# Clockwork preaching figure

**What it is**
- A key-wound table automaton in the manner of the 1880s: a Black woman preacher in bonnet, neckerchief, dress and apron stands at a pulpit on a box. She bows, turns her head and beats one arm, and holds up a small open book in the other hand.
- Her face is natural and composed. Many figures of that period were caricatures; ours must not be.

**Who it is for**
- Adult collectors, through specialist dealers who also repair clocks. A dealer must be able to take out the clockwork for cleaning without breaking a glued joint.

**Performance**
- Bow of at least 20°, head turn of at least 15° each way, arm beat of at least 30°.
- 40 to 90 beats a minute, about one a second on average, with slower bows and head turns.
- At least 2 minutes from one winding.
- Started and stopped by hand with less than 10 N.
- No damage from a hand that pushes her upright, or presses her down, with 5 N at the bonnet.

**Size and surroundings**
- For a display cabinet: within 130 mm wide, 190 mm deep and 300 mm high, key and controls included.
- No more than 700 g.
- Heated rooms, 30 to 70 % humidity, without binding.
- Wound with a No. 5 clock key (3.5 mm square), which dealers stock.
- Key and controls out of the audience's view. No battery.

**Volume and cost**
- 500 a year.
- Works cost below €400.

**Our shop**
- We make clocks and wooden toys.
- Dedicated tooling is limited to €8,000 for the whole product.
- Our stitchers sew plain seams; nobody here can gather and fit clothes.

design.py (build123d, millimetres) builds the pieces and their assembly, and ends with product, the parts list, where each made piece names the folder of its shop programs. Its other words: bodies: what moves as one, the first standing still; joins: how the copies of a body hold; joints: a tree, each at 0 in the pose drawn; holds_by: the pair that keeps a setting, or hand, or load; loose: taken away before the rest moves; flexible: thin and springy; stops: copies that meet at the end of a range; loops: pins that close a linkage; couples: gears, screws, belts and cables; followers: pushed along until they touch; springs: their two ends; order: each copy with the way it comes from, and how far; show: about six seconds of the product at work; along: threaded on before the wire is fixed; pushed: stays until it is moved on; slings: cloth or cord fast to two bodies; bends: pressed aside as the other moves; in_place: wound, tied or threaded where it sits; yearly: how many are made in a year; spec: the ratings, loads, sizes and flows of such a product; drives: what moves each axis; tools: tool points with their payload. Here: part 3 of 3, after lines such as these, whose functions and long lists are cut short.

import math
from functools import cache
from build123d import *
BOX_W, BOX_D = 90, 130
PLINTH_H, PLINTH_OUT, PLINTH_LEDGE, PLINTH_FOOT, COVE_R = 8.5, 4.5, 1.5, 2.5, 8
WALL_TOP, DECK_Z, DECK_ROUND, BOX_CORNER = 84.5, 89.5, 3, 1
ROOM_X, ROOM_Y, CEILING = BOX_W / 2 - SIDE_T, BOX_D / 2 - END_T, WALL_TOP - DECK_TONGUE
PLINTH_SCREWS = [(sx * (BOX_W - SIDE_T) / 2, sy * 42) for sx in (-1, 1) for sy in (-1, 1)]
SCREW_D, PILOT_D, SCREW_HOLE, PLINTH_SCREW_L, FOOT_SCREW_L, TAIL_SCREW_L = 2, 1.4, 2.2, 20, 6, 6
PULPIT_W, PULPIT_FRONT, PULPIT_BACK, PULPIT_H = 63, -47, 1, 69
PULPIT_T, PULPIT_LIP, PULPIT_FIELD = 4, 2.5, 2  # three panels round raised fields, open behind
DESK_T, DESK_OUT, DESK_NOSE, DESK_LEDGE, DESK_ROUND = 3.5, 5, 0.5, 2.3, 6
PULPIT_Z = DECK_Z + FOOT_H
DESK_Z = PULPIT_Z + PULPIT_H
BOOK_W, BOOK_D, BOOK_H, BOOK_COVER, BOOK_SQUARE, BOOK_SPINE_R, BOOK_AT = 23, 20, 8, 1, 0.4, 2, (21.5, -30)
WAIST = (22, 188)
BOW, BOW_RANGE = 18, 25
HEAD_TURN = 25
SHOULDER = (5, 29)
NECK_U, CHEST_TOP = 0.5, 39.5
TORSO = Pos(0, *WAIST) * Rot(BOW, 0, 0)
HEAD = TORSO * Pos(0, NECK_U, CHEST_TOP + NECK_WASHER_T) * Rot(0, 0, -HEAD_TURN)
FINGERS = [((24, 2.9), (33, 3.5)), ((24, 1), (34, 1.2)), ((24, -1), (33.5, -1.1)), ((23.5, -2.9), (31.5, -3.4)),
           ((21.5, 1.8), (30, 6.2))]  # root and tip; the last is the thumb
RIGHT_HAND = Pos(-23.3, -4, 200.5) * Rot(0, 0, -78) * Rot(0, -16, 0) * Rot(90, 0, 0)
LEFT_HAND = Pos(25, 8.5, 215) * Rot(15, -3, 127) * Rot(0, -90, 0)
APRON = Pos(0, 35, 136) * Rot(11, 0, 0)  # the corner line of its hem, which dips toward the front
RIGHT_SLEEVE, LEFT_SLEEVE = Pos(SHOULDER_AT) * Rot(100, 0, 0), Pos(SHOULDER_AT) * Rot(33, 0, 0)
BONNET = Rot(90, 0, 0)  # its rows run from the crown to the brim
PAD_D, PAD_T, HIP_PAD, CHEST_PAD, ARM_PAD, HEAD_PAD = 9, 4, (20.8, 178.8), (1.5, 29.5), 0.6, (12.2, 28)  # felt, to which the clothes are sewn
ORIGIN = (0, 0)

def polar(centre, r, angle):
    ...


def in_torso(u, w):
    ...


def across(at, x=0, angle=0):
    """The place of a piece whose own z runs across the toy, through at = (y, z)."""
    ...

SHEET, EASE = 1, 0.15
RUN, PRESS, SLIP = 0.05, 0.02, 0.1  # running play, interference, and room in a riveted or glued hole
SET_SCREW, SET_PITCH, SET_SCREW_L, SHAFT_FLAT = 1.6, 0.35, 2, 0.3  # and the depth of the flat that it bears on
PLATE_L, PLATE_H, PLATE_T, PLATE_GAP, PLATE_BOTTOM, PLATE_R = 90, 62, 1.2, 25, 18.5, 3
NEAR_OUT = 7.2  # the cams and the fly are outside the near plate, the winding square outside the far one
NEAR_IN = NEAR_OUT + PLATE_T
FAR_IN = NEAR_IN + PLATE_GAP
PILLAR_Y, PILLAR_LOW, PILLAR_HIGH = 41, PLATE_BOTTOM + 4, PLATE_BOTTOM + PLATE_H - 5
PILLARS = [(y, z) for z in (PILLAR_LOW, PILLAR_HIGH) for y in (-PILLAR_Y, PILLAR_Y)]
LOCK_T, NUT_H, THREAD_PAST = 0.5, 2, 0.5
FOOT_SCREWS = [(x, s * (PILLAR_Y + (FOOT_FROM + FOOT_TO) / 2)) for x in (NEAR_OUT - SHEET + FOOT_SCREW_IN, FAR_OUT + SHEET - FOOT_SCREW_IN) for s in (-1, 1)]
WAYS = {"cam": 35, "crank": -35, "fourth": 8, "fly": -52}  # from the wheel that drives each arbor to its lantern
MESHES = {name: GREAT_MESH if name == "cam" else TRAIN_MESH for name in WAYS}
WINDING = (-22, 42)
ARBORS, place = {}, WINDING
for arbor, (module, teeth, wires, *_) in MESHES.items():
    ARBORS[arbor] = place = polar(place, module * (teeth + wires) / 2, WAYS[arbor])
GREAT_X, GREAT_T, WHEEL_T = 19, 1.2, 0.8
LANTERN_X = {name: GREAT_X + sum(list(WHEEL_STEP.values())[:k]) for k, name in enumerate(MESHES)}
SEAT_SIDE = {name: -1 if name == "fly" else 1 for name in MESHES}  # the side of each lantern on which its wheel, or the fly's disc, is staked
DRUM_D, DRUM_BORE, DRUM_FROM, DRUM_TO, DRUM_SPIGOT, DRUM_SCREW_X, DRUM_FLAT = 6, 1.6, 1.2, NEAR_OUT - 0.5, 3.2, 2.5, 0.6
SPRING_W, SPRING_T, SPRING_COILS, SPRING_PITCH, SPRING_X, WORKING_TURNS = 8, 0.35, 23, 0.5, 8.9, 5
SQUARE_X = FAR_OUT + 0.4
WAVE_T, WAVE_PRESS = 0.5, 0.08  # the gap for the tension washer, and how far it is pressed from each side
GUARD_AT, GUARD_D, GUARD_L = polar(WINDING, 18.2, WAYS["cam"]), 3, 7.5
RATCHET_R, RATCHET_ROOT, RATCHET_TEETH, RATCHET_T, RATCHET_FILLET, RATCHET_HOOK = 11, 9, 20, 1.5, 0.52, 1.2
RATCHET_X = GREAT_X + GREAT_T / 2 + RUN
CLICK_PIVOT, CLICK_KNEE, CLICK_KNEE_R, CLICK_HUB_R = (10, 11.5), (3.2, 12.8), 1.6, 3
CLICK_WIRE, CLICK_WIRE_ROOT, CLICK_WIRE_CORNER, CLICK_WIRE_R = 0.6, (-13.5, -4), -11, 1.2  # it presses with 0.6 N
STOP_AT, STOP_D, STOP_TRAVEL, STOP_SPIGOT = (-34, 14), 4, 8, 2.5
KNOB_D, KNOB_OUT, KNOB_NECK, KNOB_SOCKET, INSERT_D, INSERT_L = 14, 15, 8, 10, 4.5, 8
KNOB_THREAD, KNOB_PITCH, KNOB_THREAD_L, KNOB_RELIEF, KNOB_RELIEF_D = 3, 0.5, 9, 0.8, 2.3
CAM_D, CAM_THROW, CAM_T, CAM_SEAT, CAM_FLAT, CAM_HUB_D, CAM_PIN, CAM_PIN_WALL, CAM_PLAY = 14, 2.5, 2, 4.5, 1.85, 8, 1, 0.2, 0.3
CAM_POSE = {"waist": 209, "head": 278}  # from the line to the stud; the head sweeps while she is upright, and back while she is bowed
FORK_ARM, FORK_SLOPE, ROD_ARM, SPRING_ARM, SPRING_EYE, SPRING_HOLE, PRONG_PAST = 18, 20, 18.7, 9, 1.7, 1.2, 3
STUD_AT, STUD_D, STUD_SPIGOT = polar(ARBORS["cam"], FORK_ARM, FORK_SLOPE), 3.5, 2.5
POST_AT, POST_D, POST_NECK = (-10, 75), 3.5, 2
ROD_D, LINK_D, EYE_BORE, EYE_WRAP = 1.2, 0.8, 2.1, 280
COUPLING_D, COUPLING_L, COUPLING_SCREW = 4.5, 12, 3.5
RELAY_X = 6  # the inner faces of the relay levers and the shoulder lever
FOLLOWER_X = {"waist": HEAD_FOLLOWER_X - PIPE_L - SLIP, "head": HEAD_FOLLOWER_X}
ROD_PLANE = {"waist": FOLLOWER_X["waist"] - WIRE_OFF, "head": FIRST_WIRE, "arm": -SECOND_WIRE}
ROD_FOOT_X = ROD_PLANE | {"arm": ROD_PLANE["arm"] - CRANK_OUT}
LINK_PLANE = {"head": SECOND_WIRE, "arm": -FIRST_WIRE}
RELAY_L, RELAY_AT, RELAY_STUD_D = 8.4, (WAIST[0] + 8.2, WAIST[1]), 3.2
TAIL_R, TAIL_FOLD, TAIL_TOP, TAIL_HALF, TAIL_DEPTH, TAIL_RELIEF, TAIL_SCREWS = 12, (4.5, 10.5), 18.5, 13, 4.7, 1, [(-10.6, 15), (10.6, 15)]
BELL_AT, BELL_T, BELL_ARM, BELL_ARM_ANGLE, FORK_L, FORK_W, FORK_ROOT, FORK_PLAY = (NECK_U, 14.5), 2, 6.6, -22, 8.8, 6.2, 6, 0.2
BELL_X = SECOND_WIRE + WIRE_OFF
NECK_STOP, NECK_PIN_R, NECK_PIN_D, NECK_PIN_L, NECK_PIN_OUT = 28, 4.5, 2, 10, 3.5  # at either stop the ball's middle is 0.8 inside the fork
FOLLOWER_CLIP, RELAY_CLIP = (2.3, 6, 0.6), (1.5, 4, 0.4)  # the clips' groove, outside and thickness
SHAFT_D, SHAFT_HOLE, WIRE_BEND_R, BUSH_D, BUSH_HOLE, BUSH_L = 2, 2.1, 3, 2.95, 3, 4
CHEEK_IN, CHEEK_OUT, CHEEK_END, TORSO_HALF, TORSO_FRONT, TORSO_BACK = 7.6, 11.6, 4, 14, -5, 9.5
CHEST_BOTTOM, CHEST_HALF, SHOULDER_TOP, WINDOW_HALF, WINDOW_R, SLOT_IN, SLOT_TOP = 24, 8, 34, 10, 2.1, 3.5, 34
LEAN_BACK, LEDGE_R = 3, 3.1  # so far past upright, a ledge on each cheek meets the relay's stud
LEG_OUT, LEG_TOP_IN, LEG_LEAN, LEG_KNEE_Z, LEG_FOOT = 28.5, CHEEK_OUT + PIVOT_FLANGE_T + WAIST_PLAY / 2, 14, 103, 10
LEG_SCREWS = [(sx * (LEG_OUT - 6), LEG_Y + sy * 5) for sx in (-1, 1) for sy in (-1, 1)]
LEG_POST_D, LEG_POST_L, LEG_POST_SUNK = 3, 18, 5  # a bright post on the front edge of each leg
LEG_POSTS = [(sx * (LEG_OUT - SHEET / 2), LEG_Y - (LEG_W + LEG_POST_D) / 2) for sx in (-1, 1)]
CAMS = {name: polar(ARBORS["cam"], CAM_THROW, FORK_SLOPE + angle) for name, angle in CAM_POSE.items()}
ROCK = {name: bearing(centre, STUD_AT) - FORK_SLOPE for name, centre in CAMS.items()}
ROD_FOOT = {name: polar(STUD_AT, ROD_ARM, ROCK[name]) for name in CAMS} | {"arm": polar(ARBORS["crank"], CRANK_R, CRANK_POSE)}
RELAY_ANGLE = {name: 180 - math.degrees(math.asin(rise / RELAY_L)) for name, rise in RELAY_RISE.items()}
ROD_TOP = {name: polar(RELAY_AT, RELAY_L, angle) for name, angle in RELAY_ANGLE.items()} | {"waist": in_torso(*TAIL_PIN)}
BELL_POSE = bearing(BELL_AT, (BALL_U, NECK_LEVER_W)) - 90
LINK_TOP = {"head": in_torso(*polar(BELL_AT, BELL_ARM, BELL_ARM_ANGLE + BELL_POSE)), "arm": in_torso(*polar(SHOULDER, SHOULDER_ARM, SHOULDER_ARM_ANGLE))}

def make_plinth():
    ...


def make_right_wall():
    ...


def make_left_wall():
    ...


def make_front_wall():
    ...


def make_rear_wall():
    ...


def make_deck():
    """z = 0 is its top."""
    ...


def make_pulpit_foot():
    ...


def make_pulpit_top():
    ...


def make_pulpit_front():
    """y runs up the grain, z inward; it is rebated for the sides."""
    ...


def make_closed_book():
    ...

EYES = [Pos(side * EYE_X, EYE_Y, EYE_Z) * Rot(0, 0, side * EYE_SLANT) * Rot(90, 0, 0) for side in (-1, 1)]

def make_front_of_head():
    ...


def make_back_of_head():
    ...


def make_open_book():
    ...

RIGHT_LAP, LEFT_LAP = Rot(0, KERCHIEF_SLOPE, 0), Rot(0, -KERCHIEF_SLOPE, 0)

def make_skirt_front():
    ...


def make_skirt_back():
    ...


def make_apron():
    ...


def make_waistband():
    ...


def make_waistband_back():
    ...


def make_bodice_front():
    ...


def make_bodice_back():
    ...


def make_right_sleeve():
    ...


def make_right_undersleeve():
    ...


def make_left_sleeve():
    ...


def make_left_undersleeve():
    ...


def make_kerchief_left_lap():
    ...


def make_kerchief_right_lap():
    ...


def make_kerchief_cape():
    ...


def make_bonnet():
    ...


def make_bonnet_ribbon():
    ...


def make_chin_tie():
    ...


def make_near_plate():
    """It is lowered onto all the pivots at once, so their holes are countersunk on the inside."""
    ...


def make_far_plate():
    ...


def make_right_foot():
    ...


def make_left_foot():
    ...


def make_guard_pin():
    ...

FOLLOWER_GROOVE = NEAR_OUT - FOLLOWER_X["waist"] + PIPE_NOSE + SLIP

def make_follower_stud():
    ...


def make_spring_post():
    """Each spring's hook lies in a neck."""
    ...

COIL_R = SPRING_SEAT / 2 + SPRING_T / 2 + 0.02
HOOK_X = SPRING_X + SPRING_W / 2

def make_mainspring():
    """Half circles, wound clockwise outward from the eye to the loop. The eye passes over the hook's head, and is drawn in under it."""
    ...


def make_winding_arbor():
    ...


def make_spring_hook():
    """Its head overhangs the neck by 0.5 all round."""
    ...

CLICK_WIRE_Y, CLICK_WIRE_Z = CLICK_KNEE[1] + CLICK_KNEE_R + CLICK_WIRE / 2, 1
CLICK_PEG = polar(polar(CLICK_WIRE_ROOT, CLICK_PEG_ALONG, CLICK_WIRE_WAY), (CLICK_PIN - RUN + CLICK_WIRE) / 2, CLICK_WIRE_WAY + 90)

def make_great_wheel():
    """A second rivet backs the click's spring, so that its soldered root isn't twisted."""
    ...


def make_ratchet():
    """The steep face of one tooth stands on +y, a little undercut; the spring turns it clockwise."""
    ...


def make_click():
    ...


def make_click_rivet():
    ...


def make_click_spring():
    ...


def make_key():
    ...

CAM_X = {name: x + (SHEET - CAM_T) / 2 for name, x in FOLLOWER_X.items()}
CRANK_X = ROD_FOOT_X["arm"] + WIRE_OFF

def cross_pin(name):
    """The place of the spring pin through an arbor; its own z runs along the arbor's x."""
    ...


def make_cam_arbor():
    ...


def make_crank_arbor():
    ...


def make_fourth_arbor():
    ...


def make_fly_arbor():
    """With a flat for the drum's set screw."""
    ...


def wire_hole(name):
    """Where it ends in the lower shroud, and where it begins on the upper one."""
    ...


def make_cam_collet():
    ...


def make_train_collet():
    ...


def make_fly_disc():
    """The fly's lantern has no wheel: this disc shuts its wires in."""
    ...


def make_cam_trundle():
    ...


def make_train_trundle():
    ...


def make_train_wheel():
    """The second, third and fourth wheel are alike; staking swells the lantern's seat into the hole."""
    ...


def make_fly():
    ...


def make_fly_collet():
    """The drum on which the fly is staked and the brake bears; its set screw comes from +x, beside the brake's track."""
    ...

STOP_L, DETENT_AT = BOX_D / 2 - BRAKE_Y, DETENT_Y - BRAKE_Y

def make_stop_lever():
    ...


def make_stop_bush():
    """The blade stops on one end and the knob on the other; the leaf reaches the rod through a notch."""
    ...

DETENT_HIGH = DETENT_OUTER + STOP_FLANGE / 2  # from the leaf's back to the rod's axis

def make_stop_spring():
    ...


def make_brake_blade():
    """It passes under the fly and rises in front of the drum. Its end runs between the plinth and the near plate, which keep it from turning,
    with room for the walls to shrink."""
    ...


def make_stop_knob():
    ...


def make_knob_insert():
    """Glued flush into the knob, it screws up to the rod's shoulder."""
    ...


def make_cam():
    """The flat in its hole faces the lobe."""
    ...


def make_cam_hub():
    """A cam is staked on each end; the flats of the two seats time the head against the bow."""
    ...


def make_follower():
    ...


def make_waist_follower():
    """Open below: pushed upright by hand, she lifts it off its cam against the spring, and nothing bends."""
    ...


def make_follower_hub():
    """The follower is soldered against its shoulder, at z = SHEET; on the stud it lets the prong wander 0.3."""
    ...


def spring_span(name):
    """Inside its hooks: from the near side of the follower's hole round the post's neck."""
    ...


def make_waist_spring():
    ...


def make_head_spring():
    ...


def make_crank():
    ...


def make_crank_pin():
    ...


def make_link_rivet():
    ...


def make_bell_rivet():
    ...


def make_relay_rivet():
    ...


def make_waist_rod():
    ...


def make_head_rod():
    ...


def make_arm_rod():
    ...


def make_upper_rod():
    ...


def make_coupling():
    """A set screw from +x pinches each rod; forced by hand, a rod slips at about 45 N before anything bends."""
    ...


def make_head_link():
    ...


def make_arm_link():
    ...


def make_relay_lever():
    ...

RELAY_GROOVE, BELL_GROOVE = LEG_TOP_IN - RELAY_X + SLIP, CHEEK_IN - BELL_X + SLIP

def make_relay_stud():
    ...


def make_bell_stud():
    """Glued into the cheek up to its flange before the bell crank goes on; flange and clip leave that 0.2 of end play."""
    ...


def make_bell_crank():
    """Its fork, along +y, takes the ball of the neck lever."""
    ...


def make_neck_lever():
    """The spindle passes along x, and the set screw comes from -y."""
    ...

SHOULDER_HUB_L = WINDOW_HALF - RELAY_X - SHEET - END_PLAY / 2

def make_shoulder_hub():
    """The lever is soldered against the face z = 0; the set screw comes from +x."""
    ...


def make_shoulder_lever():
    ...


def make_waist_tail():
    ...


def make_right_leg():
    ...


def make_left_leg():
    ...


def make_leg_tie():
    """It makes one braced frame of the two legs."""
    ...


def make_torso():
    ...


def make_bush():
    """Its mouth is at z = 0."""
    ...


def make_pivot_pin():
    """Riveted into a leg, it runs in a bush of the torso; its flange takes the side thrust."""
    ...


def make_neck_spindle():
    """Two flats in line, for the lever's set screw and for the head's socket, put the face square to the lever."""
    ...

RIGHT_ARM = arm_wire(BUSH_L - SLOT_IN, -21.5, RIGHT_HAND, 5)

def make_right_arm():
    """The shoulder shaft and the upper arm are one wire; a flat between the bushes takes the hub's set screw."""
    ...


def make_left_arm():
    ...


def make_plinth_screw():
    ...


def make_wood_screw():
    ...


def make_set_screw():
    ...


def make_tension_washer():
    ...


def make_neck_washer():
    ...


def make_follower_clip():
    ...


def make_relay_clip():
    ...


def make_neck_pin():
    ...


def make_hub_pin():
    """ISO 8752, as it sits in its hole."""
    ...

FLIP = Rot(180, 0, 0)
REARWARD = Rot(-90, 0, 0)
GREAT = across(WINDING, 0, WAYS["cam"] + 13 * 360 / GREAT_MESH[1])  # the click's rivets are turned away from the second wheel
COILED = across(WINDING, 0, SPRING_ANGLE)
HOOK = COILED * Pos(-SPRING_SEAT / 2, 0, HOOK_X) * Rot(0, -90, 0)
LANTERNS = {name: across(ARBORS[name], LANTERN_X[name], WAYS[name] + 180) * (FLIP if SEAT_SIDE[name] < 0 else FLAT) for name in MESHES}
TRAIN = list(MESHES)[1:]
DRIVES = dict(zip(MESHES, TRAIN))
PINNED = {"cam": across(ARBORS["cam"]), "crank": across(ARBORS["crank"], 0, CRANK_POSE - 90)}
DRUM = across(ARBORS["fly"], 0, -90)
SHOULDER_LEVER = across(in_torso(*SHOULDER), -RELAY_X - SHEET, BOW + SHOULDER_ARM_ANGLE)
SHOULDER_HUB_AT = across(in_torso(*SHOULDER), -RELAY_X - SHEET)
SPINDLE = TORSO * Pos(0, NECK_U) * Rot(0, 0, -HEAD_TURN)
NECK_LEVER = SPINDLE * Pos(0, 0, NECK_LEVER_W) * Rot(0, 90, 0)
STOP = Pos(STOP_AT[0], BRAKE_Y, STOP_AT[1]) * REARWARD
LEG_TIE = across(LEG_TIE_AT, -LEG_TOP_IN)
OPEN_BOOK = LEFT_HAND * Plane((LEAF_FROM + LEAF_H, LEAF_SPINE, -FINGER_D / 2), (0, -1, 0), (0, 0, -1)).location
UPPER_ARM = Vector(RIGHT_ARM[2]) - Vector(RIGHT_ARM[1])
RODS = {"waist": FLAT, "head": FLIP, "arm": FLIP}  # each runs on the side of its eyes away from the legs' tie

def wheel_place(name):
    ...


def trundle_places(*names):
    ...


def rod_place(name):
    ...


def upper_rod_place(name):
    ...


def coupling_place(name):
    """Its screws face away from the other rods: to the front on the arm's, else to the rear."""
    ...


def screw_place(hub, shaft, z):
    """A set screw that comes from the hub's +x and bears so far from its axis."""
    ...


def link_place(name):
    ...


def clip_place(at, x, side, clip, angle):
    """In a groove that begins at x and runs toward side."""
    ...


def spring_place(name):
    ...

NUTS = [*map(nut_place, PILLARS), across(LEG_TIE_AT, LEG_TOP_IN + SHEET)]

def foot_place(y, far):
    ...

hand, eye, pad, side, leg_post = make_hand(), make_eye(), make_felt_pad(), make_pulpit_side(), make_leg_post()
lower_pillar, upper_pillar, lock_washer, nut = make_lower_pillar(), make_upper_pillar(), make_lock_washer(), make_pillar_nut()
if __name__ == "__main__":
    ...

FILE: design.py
    plinth_screw, wood_screw, set_screw, bush, pivot_pin = make_plinth_screw(), make_wood_screw(), make_set_screw(), make_bush(), make_pivot_pin()
    right_foot, left_foot, wheel, train_collet = make_right_foot(), make_left_foot(), make_train_wheel(), make_train_collet()
    cam_trundle, train_trundle, hub_pin, upper_rod, coupling = make_cam_trundle(), make_train_trundle(), make_hub_pin(), make_upper_rod(), make_coupling()
    cam, follower_hub, relay, relay_stud = make_cam(), make_follower_hub(), make_relay_lever(), make_relay_stud()
    link_rivet, relay_rivet, click_rivet, relay_clip = make_link_rivet(), make_relay_rivet(), make_click_rivet(), make_relay_clip()
    assembly = Compound(children=[
        make_plinth(),  # Plinth-1
        *[Pos(x, y) * FLIP * plinth_screw for x, y in PLINTH_SCREWS],  # Plinth screw
        Plane((-BOX_W / 2, 0, PLINTH_H), (0, 1, 0), (1, 0, 0)).location * make_right_wall(),  # Right wall-1
        Plane((BOX_W / 2, 0, PLINTH_H), (0, -1, 0), (-1, 0, 0)).location * make_left_wall(),  # Left wall-1
        Pos(0, -ROOM_Y, PLINTH_H) * Rot(90, 0, 0) * make_front_wall(),  # Front wall-1
        Pos(0, BOX_D / 2, PLINTH_H) * Rot(90, 0, 0) * make_rear_wall(),  # Rear wall-1
        Pos(0, 0, DECK_Z) * make_deck(),  # Deck-1
        Pos(0, 0, DECK_Z) * make_pulpit_foot(),  # Pulpit foot-1
        Plane((0, PULPIT_FRONT, PULPIT_Z), (-1, 0, 0), (0, 1, 0)).location * make_pulpit_front(),  # Pulpit front-1
        *[Plane((x, PULPIT_FRONT + PULPIT_LIP, PULPIT_Z), (0, 1, 0), (1, 0, 0)).location * side for x in (-PULPIT_W / 2, PULPIT_W / 2 - PULPIT_T)],  # Pulpit side
        Pos(0, 0, DESK_Z) * make_pulpit_top(),  # Pulpit top-1
        Pos(*BOOK_AT, DESK_Z + DESK_T) * make_closed_book(),  # Closed book-1

        across(ORIGIN, NEAR_OUT) * make_near_plate(),  # Near plate-1
        across(ORIGIN, FAR_IN) * make_far_plate(),  # Far plate-1
        *[across(at, FAR_IN) * FLIP * lower_pillar for at in PILLARS[:2]],  # Lower pillar
        *[across(at, FAR_IN) * FLIP * upper_pillar for at in PILLARS[2:]],  # Upper pillar
        *[place * lock_washer for place in NUTS],  # Lock washer
        *[place * Pos(0, 0, LOCK_T) * nut for place in NUTS],  # Pillar nut
        *[foot_place(y, far) * right_foot for y, far in ((PILLAR_Y, False), (-PILLAR_Y, True))],  # Right foot
        *[foot_place(y, far) * left_foot for y, far in ((-PILLAR_Y, False), (PILLAR_Y, True))],  # Left foot
        *[Pos(x, y, CEILING - SHEET) * FLIP * wood_screw for x, y in FOOT_SCREWS],  # Wood screw
        *[Pos(x, y, DECK_Z + SHEET) * wood_screw for x, y in LEG_SCREWS],  # Wood screw
        *[TORSO * Pos(x, TORSO_BACK + SHEET, w) * REARWARD * wood_screw for x, w in TAIL_SCREWS],  # Wood screw
        across(GUARD_AT, NEAR_IN) * make_guard_pin(),  # Guard pin-1
        across(STUD_AT, NEAR_OUT) * FLIP * make_follower_stud(),  # Follower stud-1
        across(POST_AT, NEAR_OUT) * FLIP * make_spring_post(),  # Spring post-1
        COILED * Pos(0, 0, SPRING_X) * make_mainspring(),  # Mainspring-1
        COILED * make_winding_arbor(),  # Winding arbor-1
        HOOK * make_spring_hook(),  # Spring hook-1
        GREAT * Pos(0, 0, GREAT_X - GREAT_T / 2 - WAVE_T) * make_tension_washer(),  # Tension washer-1
        GREAT * Pos(0, 0, GREAT_X - GREAT_T / 2) * make_great_wheel(),  # Great wheel-1
        GREAT * Pos(0, 0, RATCHET_X) * make_ratchet(),  # Ratchet-1
        GREAT * Pos(0, 0, RATCHET_X) * make_click(),  # Click-1
        *[GREAT * Pos(*at, GREAT_X + GREAT_T / 2) * click_rivet for at in (CLICK_PIVOT, CLICK_PEG)],  # Click rivet
        GREAT * Pos(0, 0, GREAT_X + GREAT_T / 2) * make_click_spring(),  # Click spring-1
        COILED * Pos(0, 0, SQUARE_X + 1) * make_key(),  # Key-1
        PINNED["cam"] * make_cam_arbor(),  # Cam arbor-1
        PINNED["crank"] * make_crank_arbor(),  # Crank arbor-1
        across(ARBORS["fourth"]) * make_fourth_arbor(),  # Fourth arbor-1
        DRUM * make_fly_arbor(),  # Fly arbor-1
        LANTERNS["cam"] * make_cam_collet(),  # Cam collet-1
        *[LANTERNS[name] * train_collet for name in TRAIN],  # Train collet
        *[place * cam_trundle for place in trundle_places("cam")],  # Cam trundle
        *[place * train_trundle for place in trundle_places(*TRAIN)],  # Train trundle
        *[wheel_place(name) * wheel for name in DRIVES],  # Train wheel
        LANTERNS["fly"] * Pos(0, 0, wire_hole("fly")[1]) * make_fly_disc(),  # Fly disc-1
        DRUM * make_fly_collet(),  # Fly collet-1
        across(ARBORS["fly"], DRUM_FROM) * FLIP * make_fly(),  # Fly-1
        STOP * make_stop_lever(),  # Stop lever-1
        STOP * FLIP * make_brake_blade(),  # Brake blade-1
        STOP * Pos(0, 0, STOP_L) * make_stop_knob(),  # Stop knob-1
        STOP * Pos(0, 0, STOP_L) * make_knob_insert(),  # Knob insert-1
        STOP * make_stop_bush(),  # Stop bush-1
        Pos(STOP_AT[0], ROOM_Y, STOP_AT[1] + DETENT_HIGH) * FLIP * make_stop_spring(),  # Stop spring-1
        PINNED["cam"] * make_cam_hub(),  # Cam hub-1
        *[place * cross_pin(name) * Pos(0, 0, -CAM_HUB_D / 2) * hub_pin for name, place in PINNED.items()],  # Hub pin
        *[across(CAMS[name], CAM_X[name], FORK_SLOPE + CAM_POSE[name]) * cam for name in CAMS],  # Cam
        across(STUD_AT, FOLLOWER_X["waist"], ROCK["waist"]) * make_waist_follower(),  # Waist follower-1
        across(STUD_AT, FOLLOWER_X["head"], ROCK["head"]) * make_follower(),  # Follower-1
        *[across(STUD_AT, FOLLOWER_X[name]) * follower_hub for name in CAMS],  # Follower hub
        clip_place(STUD_AT, NEAR_OUT - FOLLOWER_GROOVE, -1, FOLLOWER_CLIP, -90) * make_follower_clip(),  # Follower clip-1
        spring_place("waist") * make_waist_spring(),  # Waist spring-1
        spring_place("head") * make_head_spring(),  # Head spring-1
        PINNED["crank"] * Pos(0, 0, CRANK_X) * make_crank(),  # Crank-1
        across(ROD_FOOT["arm"], CRANK_X) * FLIP * make_crank_pin(),  # Crank pin-1
        across(ROD_FOOT["waist"], FOLLOWER_X["waist"]) * FLIP * link_rivet,  # Link rivet-1
        across(ROD_FOOT["head"], FOLLOWER_X["head"] + SHEET) * link_rivet,  # Link rivet-2
        across(ROD_TOP["waist"], FOLLOWER_X["waist"]) * FLIP * link_rivet,  # Link rivet-3
        across(LINK_TOP["arm"], -RELAY_X) * link_rivet,  # Link rivet-4
        across(LINK_TOP["head"], BELL_X) * FLIP * make_bell_rivet(),  # Bell rivet-1
        rod_place("waist") * make_waist_rod(),  # Waist rod-1
        rod_place("head") * make_head_rod(),  # Head rod-1
        rod_place("arm") * make_arm_rod(),  # Arm rod-1
        *[upper_rod_place(name) * upper_rod for name in RODS],  # Upper rod
        *[coupling_place(name) * coupling for name in RODS],  # Coupling
        link_place("head") * make_head_link(),  # Head link-1
        link_place("arm") * make_arm_link(),  # Arm link-1
        Plane((-LEG_OUT, 0, 0), (0, 1, 0), (1, 0, 0)).location * make_right_leg(),  # Right leg-1
        Plane((LEG_OUT, 0, 0), (0, -1, 0), (-1, 0, 0)).location * make_left_leg(),  # Left leg-1
        LEG_TIE * make_leg_tie(),  # Leg tie-1
        *[Pos(x, y, DECK_Z - LEG_POST_SUNK) * leg_post for x, y in LEG_POSTS],  # Leg post
        across(RELAY_AT, LEG_TOP_IN) * FLIP * relay_stud,  # Relay stud-1
        across(RELAY_AT, -LEG_TOP_IN) * relay_stud,  # Relay stud-2
        across(RELAY_AT, RELAY_X, RELAY_ANGLE["head"]) * relay,  # Relay lever-1
        across(RELAY_AT, -RELAY_X - SHEET, RELAY_ANGLE["arm"]) * relay,  # Relay lever-2
        across(ROD_TOP["head"], RELAY_X) * FLIP * relay_rivet,  # Relay rivet-1
        across(ROD_TOP["arm"], -RELAY_X) * relay_rivet,  # Relay rivet-2
        *[clip_place(RELAY_AT, side * (LEG_TOP_IN - RELAY_GROOVE), -side, RELAY_CLIP, 180) * relay_clip for side in (1, -1)],  # Relay clip
        clip_place(in_torso(*BELL_AT), CHEEK_IN - BELL_GROOVE, -1, RELAY_CLIP, BOW) * relay_clip,  # Relay clip-3
        TORSO * make_torso(),  # Torso-1
        across(WAIST, LEG_TOP_IN) * FLIP * pivot_pin,  # Pivot pin-1
        across(WAIST, -LEG_TOP_IN) * pivot_pin,  # Pivot pin-2
        across(in_torso(*BELL_AT), CHEEK_IN) * FLIP * make_bell_stud(),  # Bell stud-1
        across(in_torso(*BELL_AT), BELL_X, BOW + BELL_POSE) * make_bell_crank(),  # Bell crank-1
        TORSO * Plane((0, TORSO_BACK, 0), (-1, 0, 0), (0, 1, 0)).location * make_waist_tail(),  # Waist tail-1
        *[TORSO * Pos(0, NECK_U, w) * FLIP * bush for w in (CHEST_BOTTOM + BUSH_L, CHEST_TOP)],  # Bush
        *[across(in_torso(*SHOULDER), x) * bush for x in (-TORSO_HALF, -SLOT_IN)],  # Bush
        *[place * bush for place in (across(WAIST, CHEEK_OUT) * FLIP, across(WAIST, -CHEEK_OUT))],  # Bush
        SPINDLE * make_neck_spindle(),  # Neck spindle-1
        TORSO * Pos(0, NECK_U, CHEST_TOP) * make_neck_washer(),  # Neck washer-1
        TORSO * Pos(0, NECK_U + NECK_PIN_R, CHEST_TOP + NECK_PIN_OUT - NECK_PIN_L) * make_neck_pin(),  # Neck pin-1
        NECK_LEVER * make_neck_lever(),  # Neck lever-1
        screw_place(NECK_LEVER * Rot(0, 0, -90), SHAFT_D / 2 - SHAFT_FLAT, 0) * set_screw,  # Set screw-1
        SHOULDER_HUB_AT * make_shoulder_hub(),  # Shoulder hub-1
        screw_place(SHOULDER_HUB_AT, SHAFT_D / 2 - SHAFT_FLAT, -SHOULDER_HUB_L / 2) * set_screw,  # Set screw-2
        screw_place(DRUM, DRUM_FLAT, DRUM_SCREW_X) * set_screw,  # Set screw-3
        *[screw_place(coupling_place(name), ROD_D / 2, z) * set_screw for name in RODS for z in (-COUPLING_SCREW, COUPLING_SCREW)],  # Set screw
        SHOULDER_LEVER * make_shoulder_lever(),  # Shoulder lever-1
        make_right_arm(),  # Right arm-1
        make_left_arm(),  # Left arm-1
        *[place * hand for place in (RIGHT_HAND, LEFT_HAND)],  # Hand
        OPEN_BOOK * make_open_book(),  # Open book-1
        HEAD * make_front_of_head(),  # Front of head-1
        HEAD * make_back_of_head(),  # Back of head-1
        *[HEAD * place * eye for place in EYES],  # Eye
        *[across(HIP_PAD, x) * pad for x in (LEG_TOP_IN + SHEET, -LEG_TOP_IN - SHEET - PAD_T)],  # Felt pad
        TORSO * Pos(CHEST_PAD[0], TORSO_FRONT, CHEST_PAD[1]) * Rot(90, 0, 0) * pad,  # Felt pad-3
        Plane(Vector(RIGHT_ARM[1]) + UPPER_ARM * ARM_PAD, z_dir=UPPER_ARM.cross(UPPER_ARM.cross(Vector(1, 0, 0)))).location * pad,  # Felt pad-4
        HEAD * Pos(0, *HEAD_PAD) * REARWARD * pad,  # Felt pad-5
        make_skirt_front(),  # Skirt front-1
        make_skirt_back(),  # Skirt back-1
        APRON * make_apron(),  # Apron-1
        make_waistband(),  # Waistband-1
        make_waistband_back(),  # Waistband back-1
        TORSO * make_bodice_front(),  # Bodice front-1
        TORSO * make_bodice_back(),  # Bodice back-1
        RIGHT_SLEEVE * make_right_sleeve(),  # Right sleeve-1
        RIGHT_SLEEVE * make_right_undersleeve(),  # Right undersleeve-1
        LEFT_SLEEVE * make_left_sleeve(),  # Left sleeve-1
        LEFT_SLEEVE * make_left_undersleeve(),  # Left undersleeve-1
        TORSO * LEFT_LAP * make_kerchief_left_lap(),  # Kerchief left lap-1
        TORSO * RIGHT_LAP * make_kerchief_right_lap(),  # Kerchief right lap-1
        TORSO * make_kerchief_cape(),  # Kerchief cape-1
        HEAD * BONNET * make_bonnet(),  # Bonnet-1
        HEAD * BONNET * make_bonnet_ribbon(),  # Bonnet ribbon-1
        HEAD * make_chin_tie(),  # Chin tie-1
    ])


def made(material, finish, *names, **more):
    return {name: {"folder": name.lower().replace(" ", "_"), "material": material, "finish": finish, **more} for name in names}


def copies(piece, first, last=None):
    return [f"{piece}-{k}" for k in range(first, (last or first) + 1)]


def one(*pieces):
    return [f"{piece}-1" for piece in pieces]


def hinge(name, on, moves, at, x, **more):
    return {"name": name, "type": "hinge", "on": on, "moves": moves, "at": [x, *at], "axis": [1, 0, 0], **more}


def pinned(rod, lever, at, x):
    return {"between": [rod, lever], "at": [x, *at], "axis": [1, 0, 0]}


def way(place, direction):
    return list((place * Pos(*direction)).position - place.position)


def point(place, *at):
    return list((place * Pos(*at)).position)


def put(names, source, travel, **more):
    return {"put": [names] if isinstance(names, str) else names, "from": list(source), "travel": travel, **more}


def threaded(name, *moves):
    """A piece that takes several straight moves, each (way, length), from its place outward."""
    return {"put": [name], "path": [[length * v for v in direction] for direction, length in moves]}


def group(name, first, *steps):
    return {"group": name, "steps": [{"put": [first]}, *steps]}


LEFT, RIGHT, FRONT, REAR, ABOVE, BELOW = (1, 0, 0), (-1, 0, 0), (0, -1, 0), (0, 1, 0), (0, 0, 1), (0, 0, -1)
CROWN, SEAT, CHEST, BACK = (way(TORSO, d) for d in (ABOVE, BELOW, FRONT, REAR))
FACE, NAPE = way(HEAD, FRONT), way(HEAD, REAR)
PILLAR_COPIES = [*copies("Lower pillar", 1, 2), *copies("Upper pillar", 1, 2)]
LANTERN_PIECES = {  # the bobbin, its wires, and what is staked on it
    "cam": ("Cam collet-1", copies("Cam trundle", 1, 10), "Train wheel-1"),
    "crank": ("Train collet-1", copies("Train trundle", 1, 8), "Train wheel-2"),
    "fourth": ("Train collet-2", copies("Train trundle", 9, 16), "Train wheel-3"),
    "fly": ("Train collet-3", copies("Train trundle", 17, 24), "Fly disc-1")}
ROD_PIECES = {  # the lower and the upper length, the coupling and its screws
    name: (f"{name.capitalize()} rod-1", f"Upper rod-{k}", f"Coupling-{k}", *copies("Set screw", 2 * k + 2, 2 * k + 3)) for k, name in enumerate(RODS, 1)}
ALONG_ROD = {name: way(rod_place(name), LEFT) for name in RODS}


def arbor_copies(name):
    bobbin, wires, cap = LANTERN_PIECES[name]
    return [f"{name.capitalize()} arbor-1", bobbin, *wires, cap]


def arbor_steps(name):
    (bobbin, wires, cap), side = LANTERN_PIECES[name], (SEAT_SIDE[name], 0, 0)
    return [group(f"{name} lantern", bobbin, put(wires, side, 12), put(cap, side, 5)),
            group(f"{name} arbor", f"{name.capitalize()} arbor-1", put(f"@{name} lantern", LEFT, 22))]


def into_mesh(name):
    """The arbor comes down beside its place, slides into mesh with its pivot just over the far plate, and drops into its hole."""
    return threaded(f"@{name} arbor", (RIGHT, PLATE_T + RUN), ((0, *polar(ORIGIN, 1, WAYS[name])), 4 if name == "fly" else 14.5), (RIGHT, 45))


def thread(male, d, pitch, start, end):
    return [{"male": male, "d": d, "pitch": pitch, "from": [0, 0, start], "to": [0, 0, end]}]


WALNUT, BRASS_SHEET, BRASS_BAR = "walnut", "brass C260", "brass C360"
STEEL_SHEET, STEEL_BAR, SOFT_STEEL = "steel DC01", "free-cutting steel 11SMnPb30", "cold-heading steel C10C"
SKIN, DRESS, LINEN = "#332a27 paint", "#76819a fabric", "#9a7f5a fabric"

# There is nothing electric: the mainspring is the supply, the cams are the program, and the stop brakes the fly.
product = {
    "name": "Clockwork preaching figure",
    "yearly": 500,
    "pieces": {
        **made(WALNUT, "walnut", "Plinth", "Right wall", "Left wall", "Front wall", "Rear wall", "Deck", "Pulpit foot", "Pulpit front", "Pulpit side",
               "Pulpit top"),
        **made("maple", "#b39a52 paint", "Closed book"),
        **made("maple", "maple", "Torso"),
        **made("beech", "#b8402e paint", "Stop knob"),
        **made(BRASS_BAR, "brass", "Knob insert", threads=thread(False, KNOB_THREAD, KNOB_PITCH, 0, INSERT_L)),
        **made(BRASS_SHEET, "brass", "Near plate", "Far plate", "Great wheel", "Train wheel", "Fly", "Shoulder lever", "Click"),
        **made(BRASS_SHEET, "brass", "Cam collet", "Train collet", "Fly collet", "Cam hub", set=True),
        **made(BRASS_BAR, "brass", "Ratchet", "Cam", "Fly disc", "Stop bush", "Follower hub", "Crank", "Coupling", "Shoulder hub", "Neck lever", "Bush"),
        **made(STEEL_BAR, "steel", "Winding arbor", "Spring hook", "Cam arbor", "Crank arbor", "Fourth arbor", "Fly arbor", "Bell stud"),
        **made(SOFT_STEEL, "steel", "Lower pillar", "Upper pillar", "Leg tie", "Guard pin", "Follower stud", "Spring post", "Relay stud", "Pivot pin",
               "Click rivet", "Crank pin", "Link rivet", "Bell rivet", "Relay rivet", set=True),
        **made(SOFT_STEEL, "steel", "Stop lever", set=True, threads=thread(True, KNOB_THREAD, KNOB_PITCH, STOP_L + KNOB_RELIEF, STOP_L + KNOB_THREAD_L)),
        **made(STEEL_SHEET, "tin", "Right foot", "Left foot", "Follower", "Waist follower", "Relay lever", "Bell crank", "Waist tail", "Right leg", "Left leg"),
        **made(STEEL_SHEET, "#45484c paint", "Open book"),
        **made("spring steel", "steel", "Waist rod", "Head rod", "Arm rod", "Upper rod", "Head link", "Arm link", "Right arm", "Left arm", "Neck spindle",
               "Cam trundle", "Train trundle", "Waist spring", "Head spring"),
        **made("spring steel", "steel", "Click spring", "Brake blade", flexible=True),
        **made("phosphor bronze", "phosphor bronze", "Stop spring", flexible=True),
        **made("bakelite", SKIN, "Front of head", "Back of head"),
        **made("brass CC754S", SKIN, "Hand"),
        **made("fabric", DRESS, "Skirt front", "Skirt back", "Bodice front", "Bodice back", "Right sleeve", "Right undersleeve", "Left sleeve",
               "Left undersleeve"),
        **made("fabric", LINEN, "Apron", "Waistband", "Waistband back"),
        **made("fabric", "#b8996a fabric", "Kerchief left lap", "Kerchief right lap", "Kerchief cape"),
        **made("fabric", "#d9c9a3 fabric", "Bonnet"),
        **made("fabric", "#d9923f fabric", "Bonnet ribbon"),
        **made("felt", "grey felt", "Felt pad"),
        "Chin tie": {"bought": "wool cord 3.6", "material": "fabric", "finish": "#a5502e fabric", "grams": 0.1},
        "Eye": {"bought": "oval glass doll's eye 4, brown", "material": "glass", "finish": "#1c1512 plastic", "grams": 0.04},
        "Mainspring": {"bought": "loop-end clock mainspring 8 x 0.35 x 1500", "material": "spring steel", "finish": "blackened steel",
                       "flexible": True, "grams": 33},
        "Key": {"bought": "clock key No. 5, square 3.5", "material": "brass C260", "finish": "brass", "grams": 7},
        "Wood screw": {"bought": "round-head wood screw DIN 96 2 x 6", "material": "mild steel S235", "finish": "steel", "grams": 0.2,
                       "threads": thread(True, SCREW_D, -0.9, -1, -FOOT_SCREW_L)},
        "Plinth screw": {"bought": "WOOD 2x20"},
        "Pillar nut": {"bought": "ISO4032 M2.5"},
        "Set screw": {"bought": "ISO4026 M1.6x2"},
        "Neck pin": {"bought": "ISO2338 2x10"},
        "Leg post": {"bought": "ISO2338 3x18"},
        "Hub pin": {"bought": "slotted spring pin ISO 8752 1 x 8, heavy duty", "material": "spring steel", "finish": "blackened steel", "flexible": True,
                    "grams": 0.03},
        "Tension washer": {"bought": "bowed spring washer 6.2 x 9 x 0.15", "material": "phosphor bronze", "finish": "brass", "flexible": True, "grams": 0.05},
        "Lock washer": {"bought": "DIN137 M2.5"},
        "Neck washer": {"bought": "ISO7089 M2"},
        "Follower clip": {"bought": "DIN6799 2.3"},
        "Relay clip": {"bought": "DIN6799 1.5"},
    },
    "bodies": {
        "box": ["Deck-1"],
        "great wheel": [*one("Great wheel", "Click spring"), *copies("Click rivet", 1, 2)],
        "winding arbor": one("Winding arbor", "Spring hook", "Ratchet", "Tension washer"),
        "key": ["Key-1"],
        "click": ["Click-1"],
        "cam arbor": [*arbor_copies("cam"), *one("Cam hub", "Hub pin"), *copies("Cam", 1, 2)],
        "crank arbor": [*arbor_copies("crank"), *one("Crank", "Crank pin"), "Hub pin-2"],
        "fourth arbor": arbor_copies("fourth"),
        "fly arbor": [*arbor_copies("fly"), *one("Fly collet", "Fly"), "Set screw-3"],
        "stop lever": one("Stop lever", "Brake blade", "Stop knob", "Knob insert"),
        "waist follower": one("Waist follower", "Follower hub", "Link rivet"),
        "head follower": ["Follower-1", "Follower hub-2", "Link rivet-2"],
        **{f"{name} rod": list(pieces) for name, pieces in ROD_PIECES.items()},
        "head relay": ["Relay lever-1", "Relay rivet-1"],
        "arm relay": ["Relay lever-2", "Relay rivet-2"],
        "head link": ["Head link-1"],
        "arm link": ["Arm link-1"],
        "torso": [*one("Torso", "Waist tail", "Bell stud", "Neck pin", "Left arm", "Open book"), "Hand-2", "Link rivet-3", "Felt pad-3",
                  "Relay clip-3", *copies("Bush", 1, 6), *copies("Wood screw", 9, 10),
                  *one("Bodice front", "Bodice back", "Left sleeve", "Left undersleeve", "Kerchief left lap", "Kerchief right lap", "Kerchief cape")],
        "bell crank": one("Bell crank", "Bell rivet"),
        "head": [*one("Front of head", "Back of head", "Neck spindle", "Neck washer", "Neck lever", "Set screw", "Bonnet", "Bonnet ribbon",
                      "Chin tie"), *copies("Eye", 1, 2), "Felt pad-5"],
        "right arm": [*one("Right arm", "Hand", "Shoulder hub", "Shoulder lever", "Right sleeve", "Right undersleeve"),
                      "Set screw-2", "Link rivet-4", "Felt pad-4"],
    },
    "joins": [
        *[[f"{side} wall-1", f"{end} wall-1", "glue"] for side in ("Right", "Left") for end in ("Front", "Rear")],
        *[["Deck-1", f"{wall} wall-1", "glue"] for wall in ("Right", "Left", "Front", "Rear")],
        ["Pulpit foot-1", "Deck-1", "glue"],
        *[[panel, board, "glue"] for panel in ("Pulpit front-1", *copies("Pulpit side", 1, 2)) for board in one("Pulpit foot", "Pulpit top")],
        *[[side, "Pulpit front-1", "glue"] for side in copies("Pulpit side", 1, 2)],
        ["Closed book-1", "Pulpit top-1", "glue"],
        ["Stop bush-1", "Rear wall-1", "glue"], ["Stop spring-1", "Stop bush-1", "solder"], ["Stop lever-1", "Brake blade-1", "stake"],
        ["Knob insert-1", "Stop knob-1", "glue"],
        *[[pillar, "Far plate-1", "stake"] for pillar in PILLAR_COPIES],
        ["Upper pillar-1", "Right foot-2", "stake"], ["Upper pillar-2", "Left foot-2", "stake"],
        *[[stud, "Near plate-1", "stake"] for stud in one("Guard pin", "Follower stud", "Spring post")],
        ["Spring hook-1", "Winding arbor-1", "press"],
        ["Ratchet-1", "Winding arbor-1", "press"],  # on a knurl, as are the lanterns
        *[[rivet, "Great wheel-1", "stake"] for rivet in copies("Click rivet", 1, 2)], ["Click spring-1", "Great wheel-1", "solder"],
        *[[bobbin, f"{name.capitalize()} arbor-1", "press"] for name, (bobbin, _, _) in LANTERN_PIECES.items()],
        *[[bobbin, cap, "stake"] for bobbin, _, cap in LANTERN_PIECES.values()],
        ["Fly collet-1", "Fly-1", "stake"],
        ["Cam hub-1", "Cam-1", "stake"], ["Cam hub-1", "Cam-2", "stake"], ["Hub pin-1", "Cam hub-1", "press"],
        ["Follower hub-1", "Waist follower-1", "solder"], ["Follower hub-2", "Follower-1", "solder"],
        ["Hub pin-2", "Crank-1", "press"], ["Crank pin-1", "Crank-1", "stake"], ["Bell rivet-1", "Bell crank-1", "stake"],
        *[[rivet, lever, "stake"] for rivet, lever in zip(copies("Link rivet", 1, 4), one("Waist follower", "Follower", "Waist tail", "Shoulder lever"))],
        *[[f"Relay rivet-{k}", f"Relay lever-{k}", "stake"] for k in (1, 2)],
        *[[f"{stud}-{k}", leg, "stake"] for stud in ("Relay stud", "Pivot pin") for k, leg in enumerate(one("Left leg", "Right leg"), 1)],
        ["Leg tie-1", "Right leg-1", "stake"], ["Leg post-1", "Right leg-1", "solder"], ["Leg post-2", "Left leg-1", "solder"],
        *[[piece, "Torso-1", "glue"] for piece in (*copies("Bush", 1, 6), *one("Bell stud", "Neck pin", "Left arm"))],
        # A drop of shellac locks each of these threads; the couplings' screws stay free for setting
        ["Set screw-1", "Neck lever-1", "glue"], ["Set screw-2", "Shoulder hub-1", "glue"], ["Set screw-3", "Fly collet-1", "glue"],
        ["Shoulder lever-1", "Shoulder hub-1", "solder"], ["Hand-1", "Right arm-1", "solder"], ["Hand-2", "Left arm-1", "solder"],
        ["Open book-1", "Hand-2", "solder"],
        ["Front of head-1", "Back of head-1", "glue"], ["Neck spindle-1", "Front of head-1", "glue"], ["Neck spindle-1", "Back of head-1", "glue"],
        *[[eye, "Front of head-1", "glue"] for eye in copies("Eye", 1, 2)],
        ["Skirt front-1", "Skirt back-1", "sew"], ["Waistband-1", "Waistband back-1", "sew"], ["Apron-1", "Waistband-1", "sew"],
        ["Skirt back-1", "Waistband back-1", "sew"],
        ["Bodice front-1", "Bodice back-1", "sew"], *[[f"{side} undersleeve-1", "Bodice front-1", "sew"] for side in ("Right", "Left")],
        ["Bodice front-1", "Waistband-1", "sew"], ["Bodice back-1", "Waistband-1", "sew"],
        *[[f"{side} sleeve-1", f"{side} undersleeve-1", "sew"] for side in ("Right", "Left")],
        *[[pad, limb, "glue"] for pad, limb in zip(copies("Felt pad", 1, 5), one("Left leg", "Right leg", "Torso", "Right arm", "Back of head"))],
        *[[pad, cloth, "sew"] for pad, cloth in zip(copies("Felt pad", 1, 5), one("Skirt front", "Skirt front", "Bodice front", "Right sleeve", "Bonnet"))],
        ["Kerchief left lap-1", "Kerchief cape-1", "sew"], ["Kerchief right lap-1", "Kerchief cape-1", "sew"], ["Kerchief cape-1", "Bodice back-1", "sew"],
        ["Bonnet ribbon-1", "Bonnet-1", "sew"], ["Chin tie-1", "Bonnet-1", "sew"],
    ],
    "joints": [
        hinge("run", "box", "great wheel", WINDING, GREAT_X, axis=[-1, 0, 0]),
        hinge("wind", "great wheel", "winding arbor", WINDING, GREAT_X, range=[0, 360 * WORKING_TURNS]),
        {"name": "key", "type": "slide", "on": "winding arbor", "moves": "key", "at": [SQUARE_X + 1, *WINDING], "axis": [1, 0, 0], "range": [0, 12],
         "loose": True},
        {"name": "click", "type": "hinge", "on": "great wheel", "moves": "click", "at": point(GREAT, *CLICK_PIVOT, RATCHET_X + RATCHET_T / 2),
         "axis": [-1, 0, 0], "range": [0, 15]},
        *[hinge(name, "box", f"{name} arbor", ARBORS[name], LANTERN_X[name]) for name in MESHES],
        *[hinge(f"{name} follower", "box", f"{name} follower", STUD_AT, FOLLOWER_X[name] + SHEET / 2) for name in CAMS],
        *[hinge(f"{name} rod", on, f"{name} rod", ROD_FOOT[name], ROD_FOOT_X[name])
          for name, on in (("waist", "waist follower"), ("head", "head follower"), ("arm", "crank arbor"))],
        *[hinge(f"{name} relay", "box", f"{name} relay", RELAY_AT, side * (RELAY_X + SHEET / 2)) for name, side in (("head", 1), ("arm", -1))],
        *[hinge(f"{name} link", f"{name} relay", f"{name} link", ROD_TOP[name], LINK_PLANE[name]) for name in LINK_PLANE],
        # Cams and crank work the waist from upright to the deepest bow, the neck 25 degrees each way and the shoulder through 39 degrees
        hinge("waist", "box", "torso", WAIST, 0, range=[-BOW - LEAN_BACK, BOW_RANGE - BOW + 1]),
        hinge("shoulder", "torso", "right arm", in_torso(*SHOULDER), -SLOT_IN, range=[-13, 30]),
        hinge("bell crank", "torso", "bell crank", in_torso(*BELL_AT), BELL_X + BELL_T / 2),
        {"name": "neck", "type": "hinge", "on": "torso", "moves": "head", "at": point(TORSO, 0, NECK_U, CHEST_TOP - BUSH_L), "axis": CROWN,
         "range": [HEAD_TURN - NECK_STOP, HEAD_TURN + NECK_STOP]},
        {"name": "stop", "type": "slide", "on": "box", "moves": "stop lever", "at": [STOP_AT[0], ROOM_Y, STOP_AT[1]], "axis": list(REAR),
         "range": [0, STOP_TRAVEL], "holds_by": ["Stop spring-1", "Stop lever-1"]},
    ],

    "stops": [{"joint": "stop", "at": 0, "between": ["Stop knob-1", "Stop bush-1"]},
              {"joint": "stop", "at": STOP_TRAVEL, "between": ["Brake blade-1", "Stop bush-1"]},
              {"joint": "waist", "at": -BOW - LEAN_BACK, "between": ["Torso-1", "Relay stud-1"]},
              *[{"joint": "neck", "at": HEAD_TURN + side * NECK_STOP, "between": ["Back of head-1", "Neck pin-1"]} for side in (-1, 1)]],
    # The right sleeve is set into the bodice, and the bodice gathered into the waistband, with slack: these seams fold as she moves
    "slings": [["Right undersleeve-1", "torso", "right arm"], ["Bodice front-1", "box", "torso"], ["Bodice back-1", "box", "torso"]],
    "bends": [["Stop spring-1", "Stop lever-1"], ["Brake blade-1", "Fly collet-1"]],
    "couples": [
        {"follows": "cam", "drive": "run", "ratio": 6, "between": ["Cam trundle-1", "Great wheel-1"]},
        *[{"follows": name, "drive": before, "ratio": -6, "between": [LANTERN_PIECES[name][1][0], LANTERN_PIECES[before][2]]}
          for before, name in DRIVES.items()],
    ],
    "followers": [
        {"joint": "click", "between": ["Click-1", "Ratchet-1"], "toward": -1},
        {"joint": "neck", "between": ["Neck lever-1", "Bell crank-1"], "pushed": True},
    ],
    "loops": [
        *[{"between": [f"{name} follower", "cam arbor"], "type": "slot", "at": [CAM_X[name] + CAM_T / 2, *CAMS[name]], "axis": [1, 0, 0],
           "along": [0, *polar(ORIGIN, 1, ROCK[name] + FORK_SLOPE)]} for name in CAMS],
        pinned("waist rod", "torso", ROD_TOP["waist"], ROD_PLANE["waist"]),
        *[pinned(f"{name} rod", f"{name} relay", ROD_TOP[name], ROD_PLANE[name]) for name in LINK_PLANE],
        pinned("head link", "bell crank", LINK_TOP["head"], LINK_PLANE["head"]),
        pinned("arm link", "right arm", LINK_TOP["arm"], LINK_PLANE["arm"]),
    ],
    "springs": [
        {"copy": "Mainspring-1", "from": ["box", [HOOK_X, *PILLARS[0]]], "to": ["winding arbor", point(COILED, -COIL_R, 0, HOOK_X)]},
        {"copy": "Click spring-1", "from": ["great wheel", point(GREAT, *CLICK_WIRE_ROOT, GREAT_X)],
         "to": ["click", point(GREAT, CLICK_KNEE[0], CLICK_WIRE_Y, GREAT_X + GREAT_T / 2 + CLICK_WIRE_Z)]},
        *[{"copy": f"{name.capitalize()} spring-1", "from": [f"{name} follower", point(spring_place(name), 0, 0, 0)],
           "to": ["box", point(spring_place(name), 0, 0, spring_span(name))]} for name in CAMS],
    ],
    # The spring is the only motor: rated half wound, peak fully wound, speed the mean of a run; the fly governs it
    "drives": [{"joint": "run", "by": ["Mainspring-1", "Great wheel-1"], "rated": 0.18, "peak": 0.24, "speed": 10}],
    "tools": [{"on": "Hand-1", "at": point(RIGHT_HAND, *FINGERS[1][1], 0), "payload_kg": 0.001}],
    "order": [
        group("far plate", "Far plate-1", put(["Right foot-2", "Left foot-2"], LEFT, 15), put(PILLAR_COPIES, RIGHT, 10)),
        group("near plate", "Near plate-1", put("Guard pin-1", LEFT, 10), put(one("Follower stud", "Spring post"), RIGHT, 10)),
        group("great wheel", "Great wheel-1", put("Click spring-1", LEFT, 5), put("Click-1", LEFT, 5), put(copies("Click rivet", 1, 2), LEFT, 8)),
        group("winding arbor", "Winding arbor-1", put("Spring hook-1", way(HOOK, ABOVE), 8), put("Tension washer-1", LEFT, 28),
              put("@great wheel", LEFT, 28), put("Ratchet-1", LEFT, 26)),
        *[step for name in MESHES for step in arbor_steps(name)],
        group("waist follower", "Follower hub-1", put("Waist follower-1", RIGHT, 5), put("Waist rod-1", RIGHT, 5), put("Link rivet-1", RIGHT, 6)),
        group("head follower", "Follower hub-2", put("Follower-1", RIGHT, 5), put("Head rod-1", LEFT, 5), put("Link rivet-2", LEFT, 6)),
        group("cams", "Cam hub-1", put("Cam-1", RIGHT, 5), put("Cam-2", LEFT, 5)),
        group("crank", "Crank-1", put("Arm rod-1", RIGHT, 5), put("Crank pin-1", RIGHT, 8)),
        group("fly", "Fly collet-1", put("Fly-1", RIGHT, 5)),
        # The mainspring comes coiled in a wire clamp, which is taken off when the nuts are tight and the spring has been wound
        group("movement", "@far plate", put("@winding arbor", RIGHT, 45), *map(into_mesh, MESHES), {"put": ["Mainspring-1"], "in_place": "wound"},
              put("@near plate", RIGHT, 15), put(["Right foot-1", "Left foot-1"], RIGHT, 15), put(copies("Lock washer", 1, 4), RIGHT, 8),
              put(copies("Pillar nut", 1, 4), RIGHT, 8), put("@fly", RIGHT, 12), put("Set screw-3", BELOW, 25),
              put("@head follower", RIGHT, 15), put("@cams", RIGHT, 30), put("Hub pin-1", FRONT, 45), put("Head spring-1", ABOVE, 15),
              put("@waist follower", RIGHT, 30), put("Follower clip-1", ABOVE, 25), put("Waist spring-1", ABOVE, 15),
              put("@crank", RIGHT, 30), put("Hub pin-2", way(PINNED["crank"], LEFT), 40)),
        group("stop bush", "Stop bush-1", put("Stop spring-1", ABOVE, 12)),
        group("rear wall", "Rear wall-1", put("@stop bush", FRONT, 10)),
        {"put": ["Deck-1"]},
        put("Front wall-1", FRONT, 10), put("@rear wall", REAR, 30), put("Right wall-1", RIGHT, 10), put("Left wall-1", LEFT, 10),
        threaded("@movement", (BELOW, 1), (RIGHT, 6), (BELOW, 105)),
        put(copies("Wood screw", 1, 4), BELOW, 80),
        *[put(ROD_PIECES[name][2], ALONG_ROD[name], 10) for name in RODS],
        group("left leg", "Left leg-1", put(one("Relay stud", "Pivot pin"), RIGHT, 10), put("Leg post-2", FRONT, 10)),
        group("right leg", "Right leg-1", put(["Relay stud-2", "Pivot pin-2", "Leg tie-1"], LEFT, 10), put("Leg post-1", FRONT, 10)),
        group("head levers", "Bell crank-1", put("Head link-1", RIGHT, 5), put("Bell rivet-1", RIGHT, 6), put("Upper rod-2", LEFT, 5),
              put("Relay lever-1", LEFT, 5), put("Relay rivet-1", RIGHT, 8)),
        group("arm levers", "Shoulder hub-1", put("Shoulder lever-1", LEFT, 6), put("Arm link-1", LEFT, 5), put("Link rivet-4", LEFT, 6),
              put("Relay lever-2", RIGHT, 5), put("Upper rod-3", LEFT, 5), put("Relay rivet-2", LEFT, 8)),
        group("tail", "Waist tail-1", put("Upper rod-1", RIGHT, 15), put("Link rivet-3", RIGHT, 15)),
        group("right arm", "Right arm-1", put("Hand-1", way(RIGHT_HAND, LEFT), 20), put("Felt pad-4", RIGHT, 8),
              put("Right undersleeve-1", LEFT, 25), put("Right sleeve-1", RIGHT, 15)),
        group("left arm", "Left arm-1", put("Hand-2", way(LEFT_HAND, LEFT), 20), put("Open book-1", way(LEFT_HAND, BELOW), 12),
              put("Left undersleeve-1", RIGHT, 25), put("Left sleeve-1", LEFT, 15)),
        group("head", "Front of head-1", put(copies("Eye", 1, 2), FACE, 8), put("Neck spindle-1", NAPE, 8), put("Back of head-1", NAPE, 10),
              put("Neck washer-1", SEAT, 25)),
        group("torso", "Torso-1", put("Bush-1", SEAT, 30), put(["Bush-2", "Neck pin-1"], CROWN, 8), put("Bush-4", RIGHT, 18),
              put(["Bush-3", "Bush-6"], RIGHT, 8), put("Bush-5", LEFT, 8), threaded("Bell stud-1", (RIGHT, 5.5), (CHEST, 20)),
              threaded("@head levers", (RIGHT, 4.5), (CHEST, 25)), put("Relay clip-3", CHEST, 15),
              threaded("Neck lever-1", (RIGHT, 3), (CHEST, 20)), put("@head", CROWN, 25), put("Set screw-1", FACE, 15),
              put("@arm levers", CHEST, 25), put("@right arm", RIGHT, 20), put("Set screw-2", REAR, 10), put("@left arm", LEFT, 12),
              put("@tail", BACK, 15), put(copies("Wood screw", 9, 10), BACK, 10)),
        group("figure", "@torso", put("@right leg", RIGHT, 45), put("@left leg", LEFT, 20), put(copies("Relay clip", 1, 2), REAR, 15),
              put("Lock washer-5", LEFT, 8), put("Pillar nut-5", LEFT, 8)),
        # The couplings are slid down while the figure is stood on the deck, then up over the joints, and tightened with her in the pose
        put("@figure", ABOVE, 30, aside={ROD_PIECES[name][2]: [-COUPLING_L / 2 * v for v in ALONG_ROD[name]] for name in RODS}),
        put(copies("Wood screw", 5, 8), ABOVE, 10),
        *[put(list(ROD_PIECES[name][3:]), way(coupling_place(name), LEFT), 30) for name in RODS],
        put("Felt pad-1", LEFT, 10), put("Felt pad-2", RIGHT, 10), put("Felt pad-3", CHEST, 10),
        put("Bodice front-1", CHEST, 20), put("Bodice back-1", BACK, 20), put("Skirt front-1", FRONT, 30), put("Skirt back-1", REAR, 30),
        put("Apron-1", FRONT, 35),
        put("Waistband-1", FRONT, 20), put("Waistband back-1", REAR, 20),
        put("Kerchief left lap-1", CHEST, 20), put("Kerchief cape-1", BACK, 20), put("Kerchief right lap-1", CHEST, 20),
        put("Felt pad-5", NAPE, 10), put("Bonnet-1", NAPE, 30), put("Bonnet ribbon-1", NAPE, 25), put("Chin tie-1", FACE, 15),
        group("stop lever", "Stop lever-1", put("Brake blade-1", FRONT, 5)),
        group("stop knob", "Stop knob-1", put("Knob insert-1", FRONT, 10)),
        threaded("@stop lever", (FRONT, 38), (BELOW, 35)), put("@stop knob", REAR, 15),
        put("Plinth-1", BELOW, 10), put(copies("Plinth screw", 1, 4), BELOW, 25),
        group("pulpit", "Pulpit foot-1", put("Pulpit front-1", FRONT, 10), put("Pulpit side-1", RIGHT, 10), put("Pulpit side-2", LEFT, 10),
              put("Pulpit top-1", ABOVE, 10), put("Closed book-1", ABOVE, 10)),
        put("@pulpit", FRONT, 75),
        put("Key-1", LEFT, 12),
    ],
    "show": [{"move": {"run": 60}, "seconds": 6, "steady": True}],
    "spec": {"grams": 540, "size": [None, None, 270]},
}
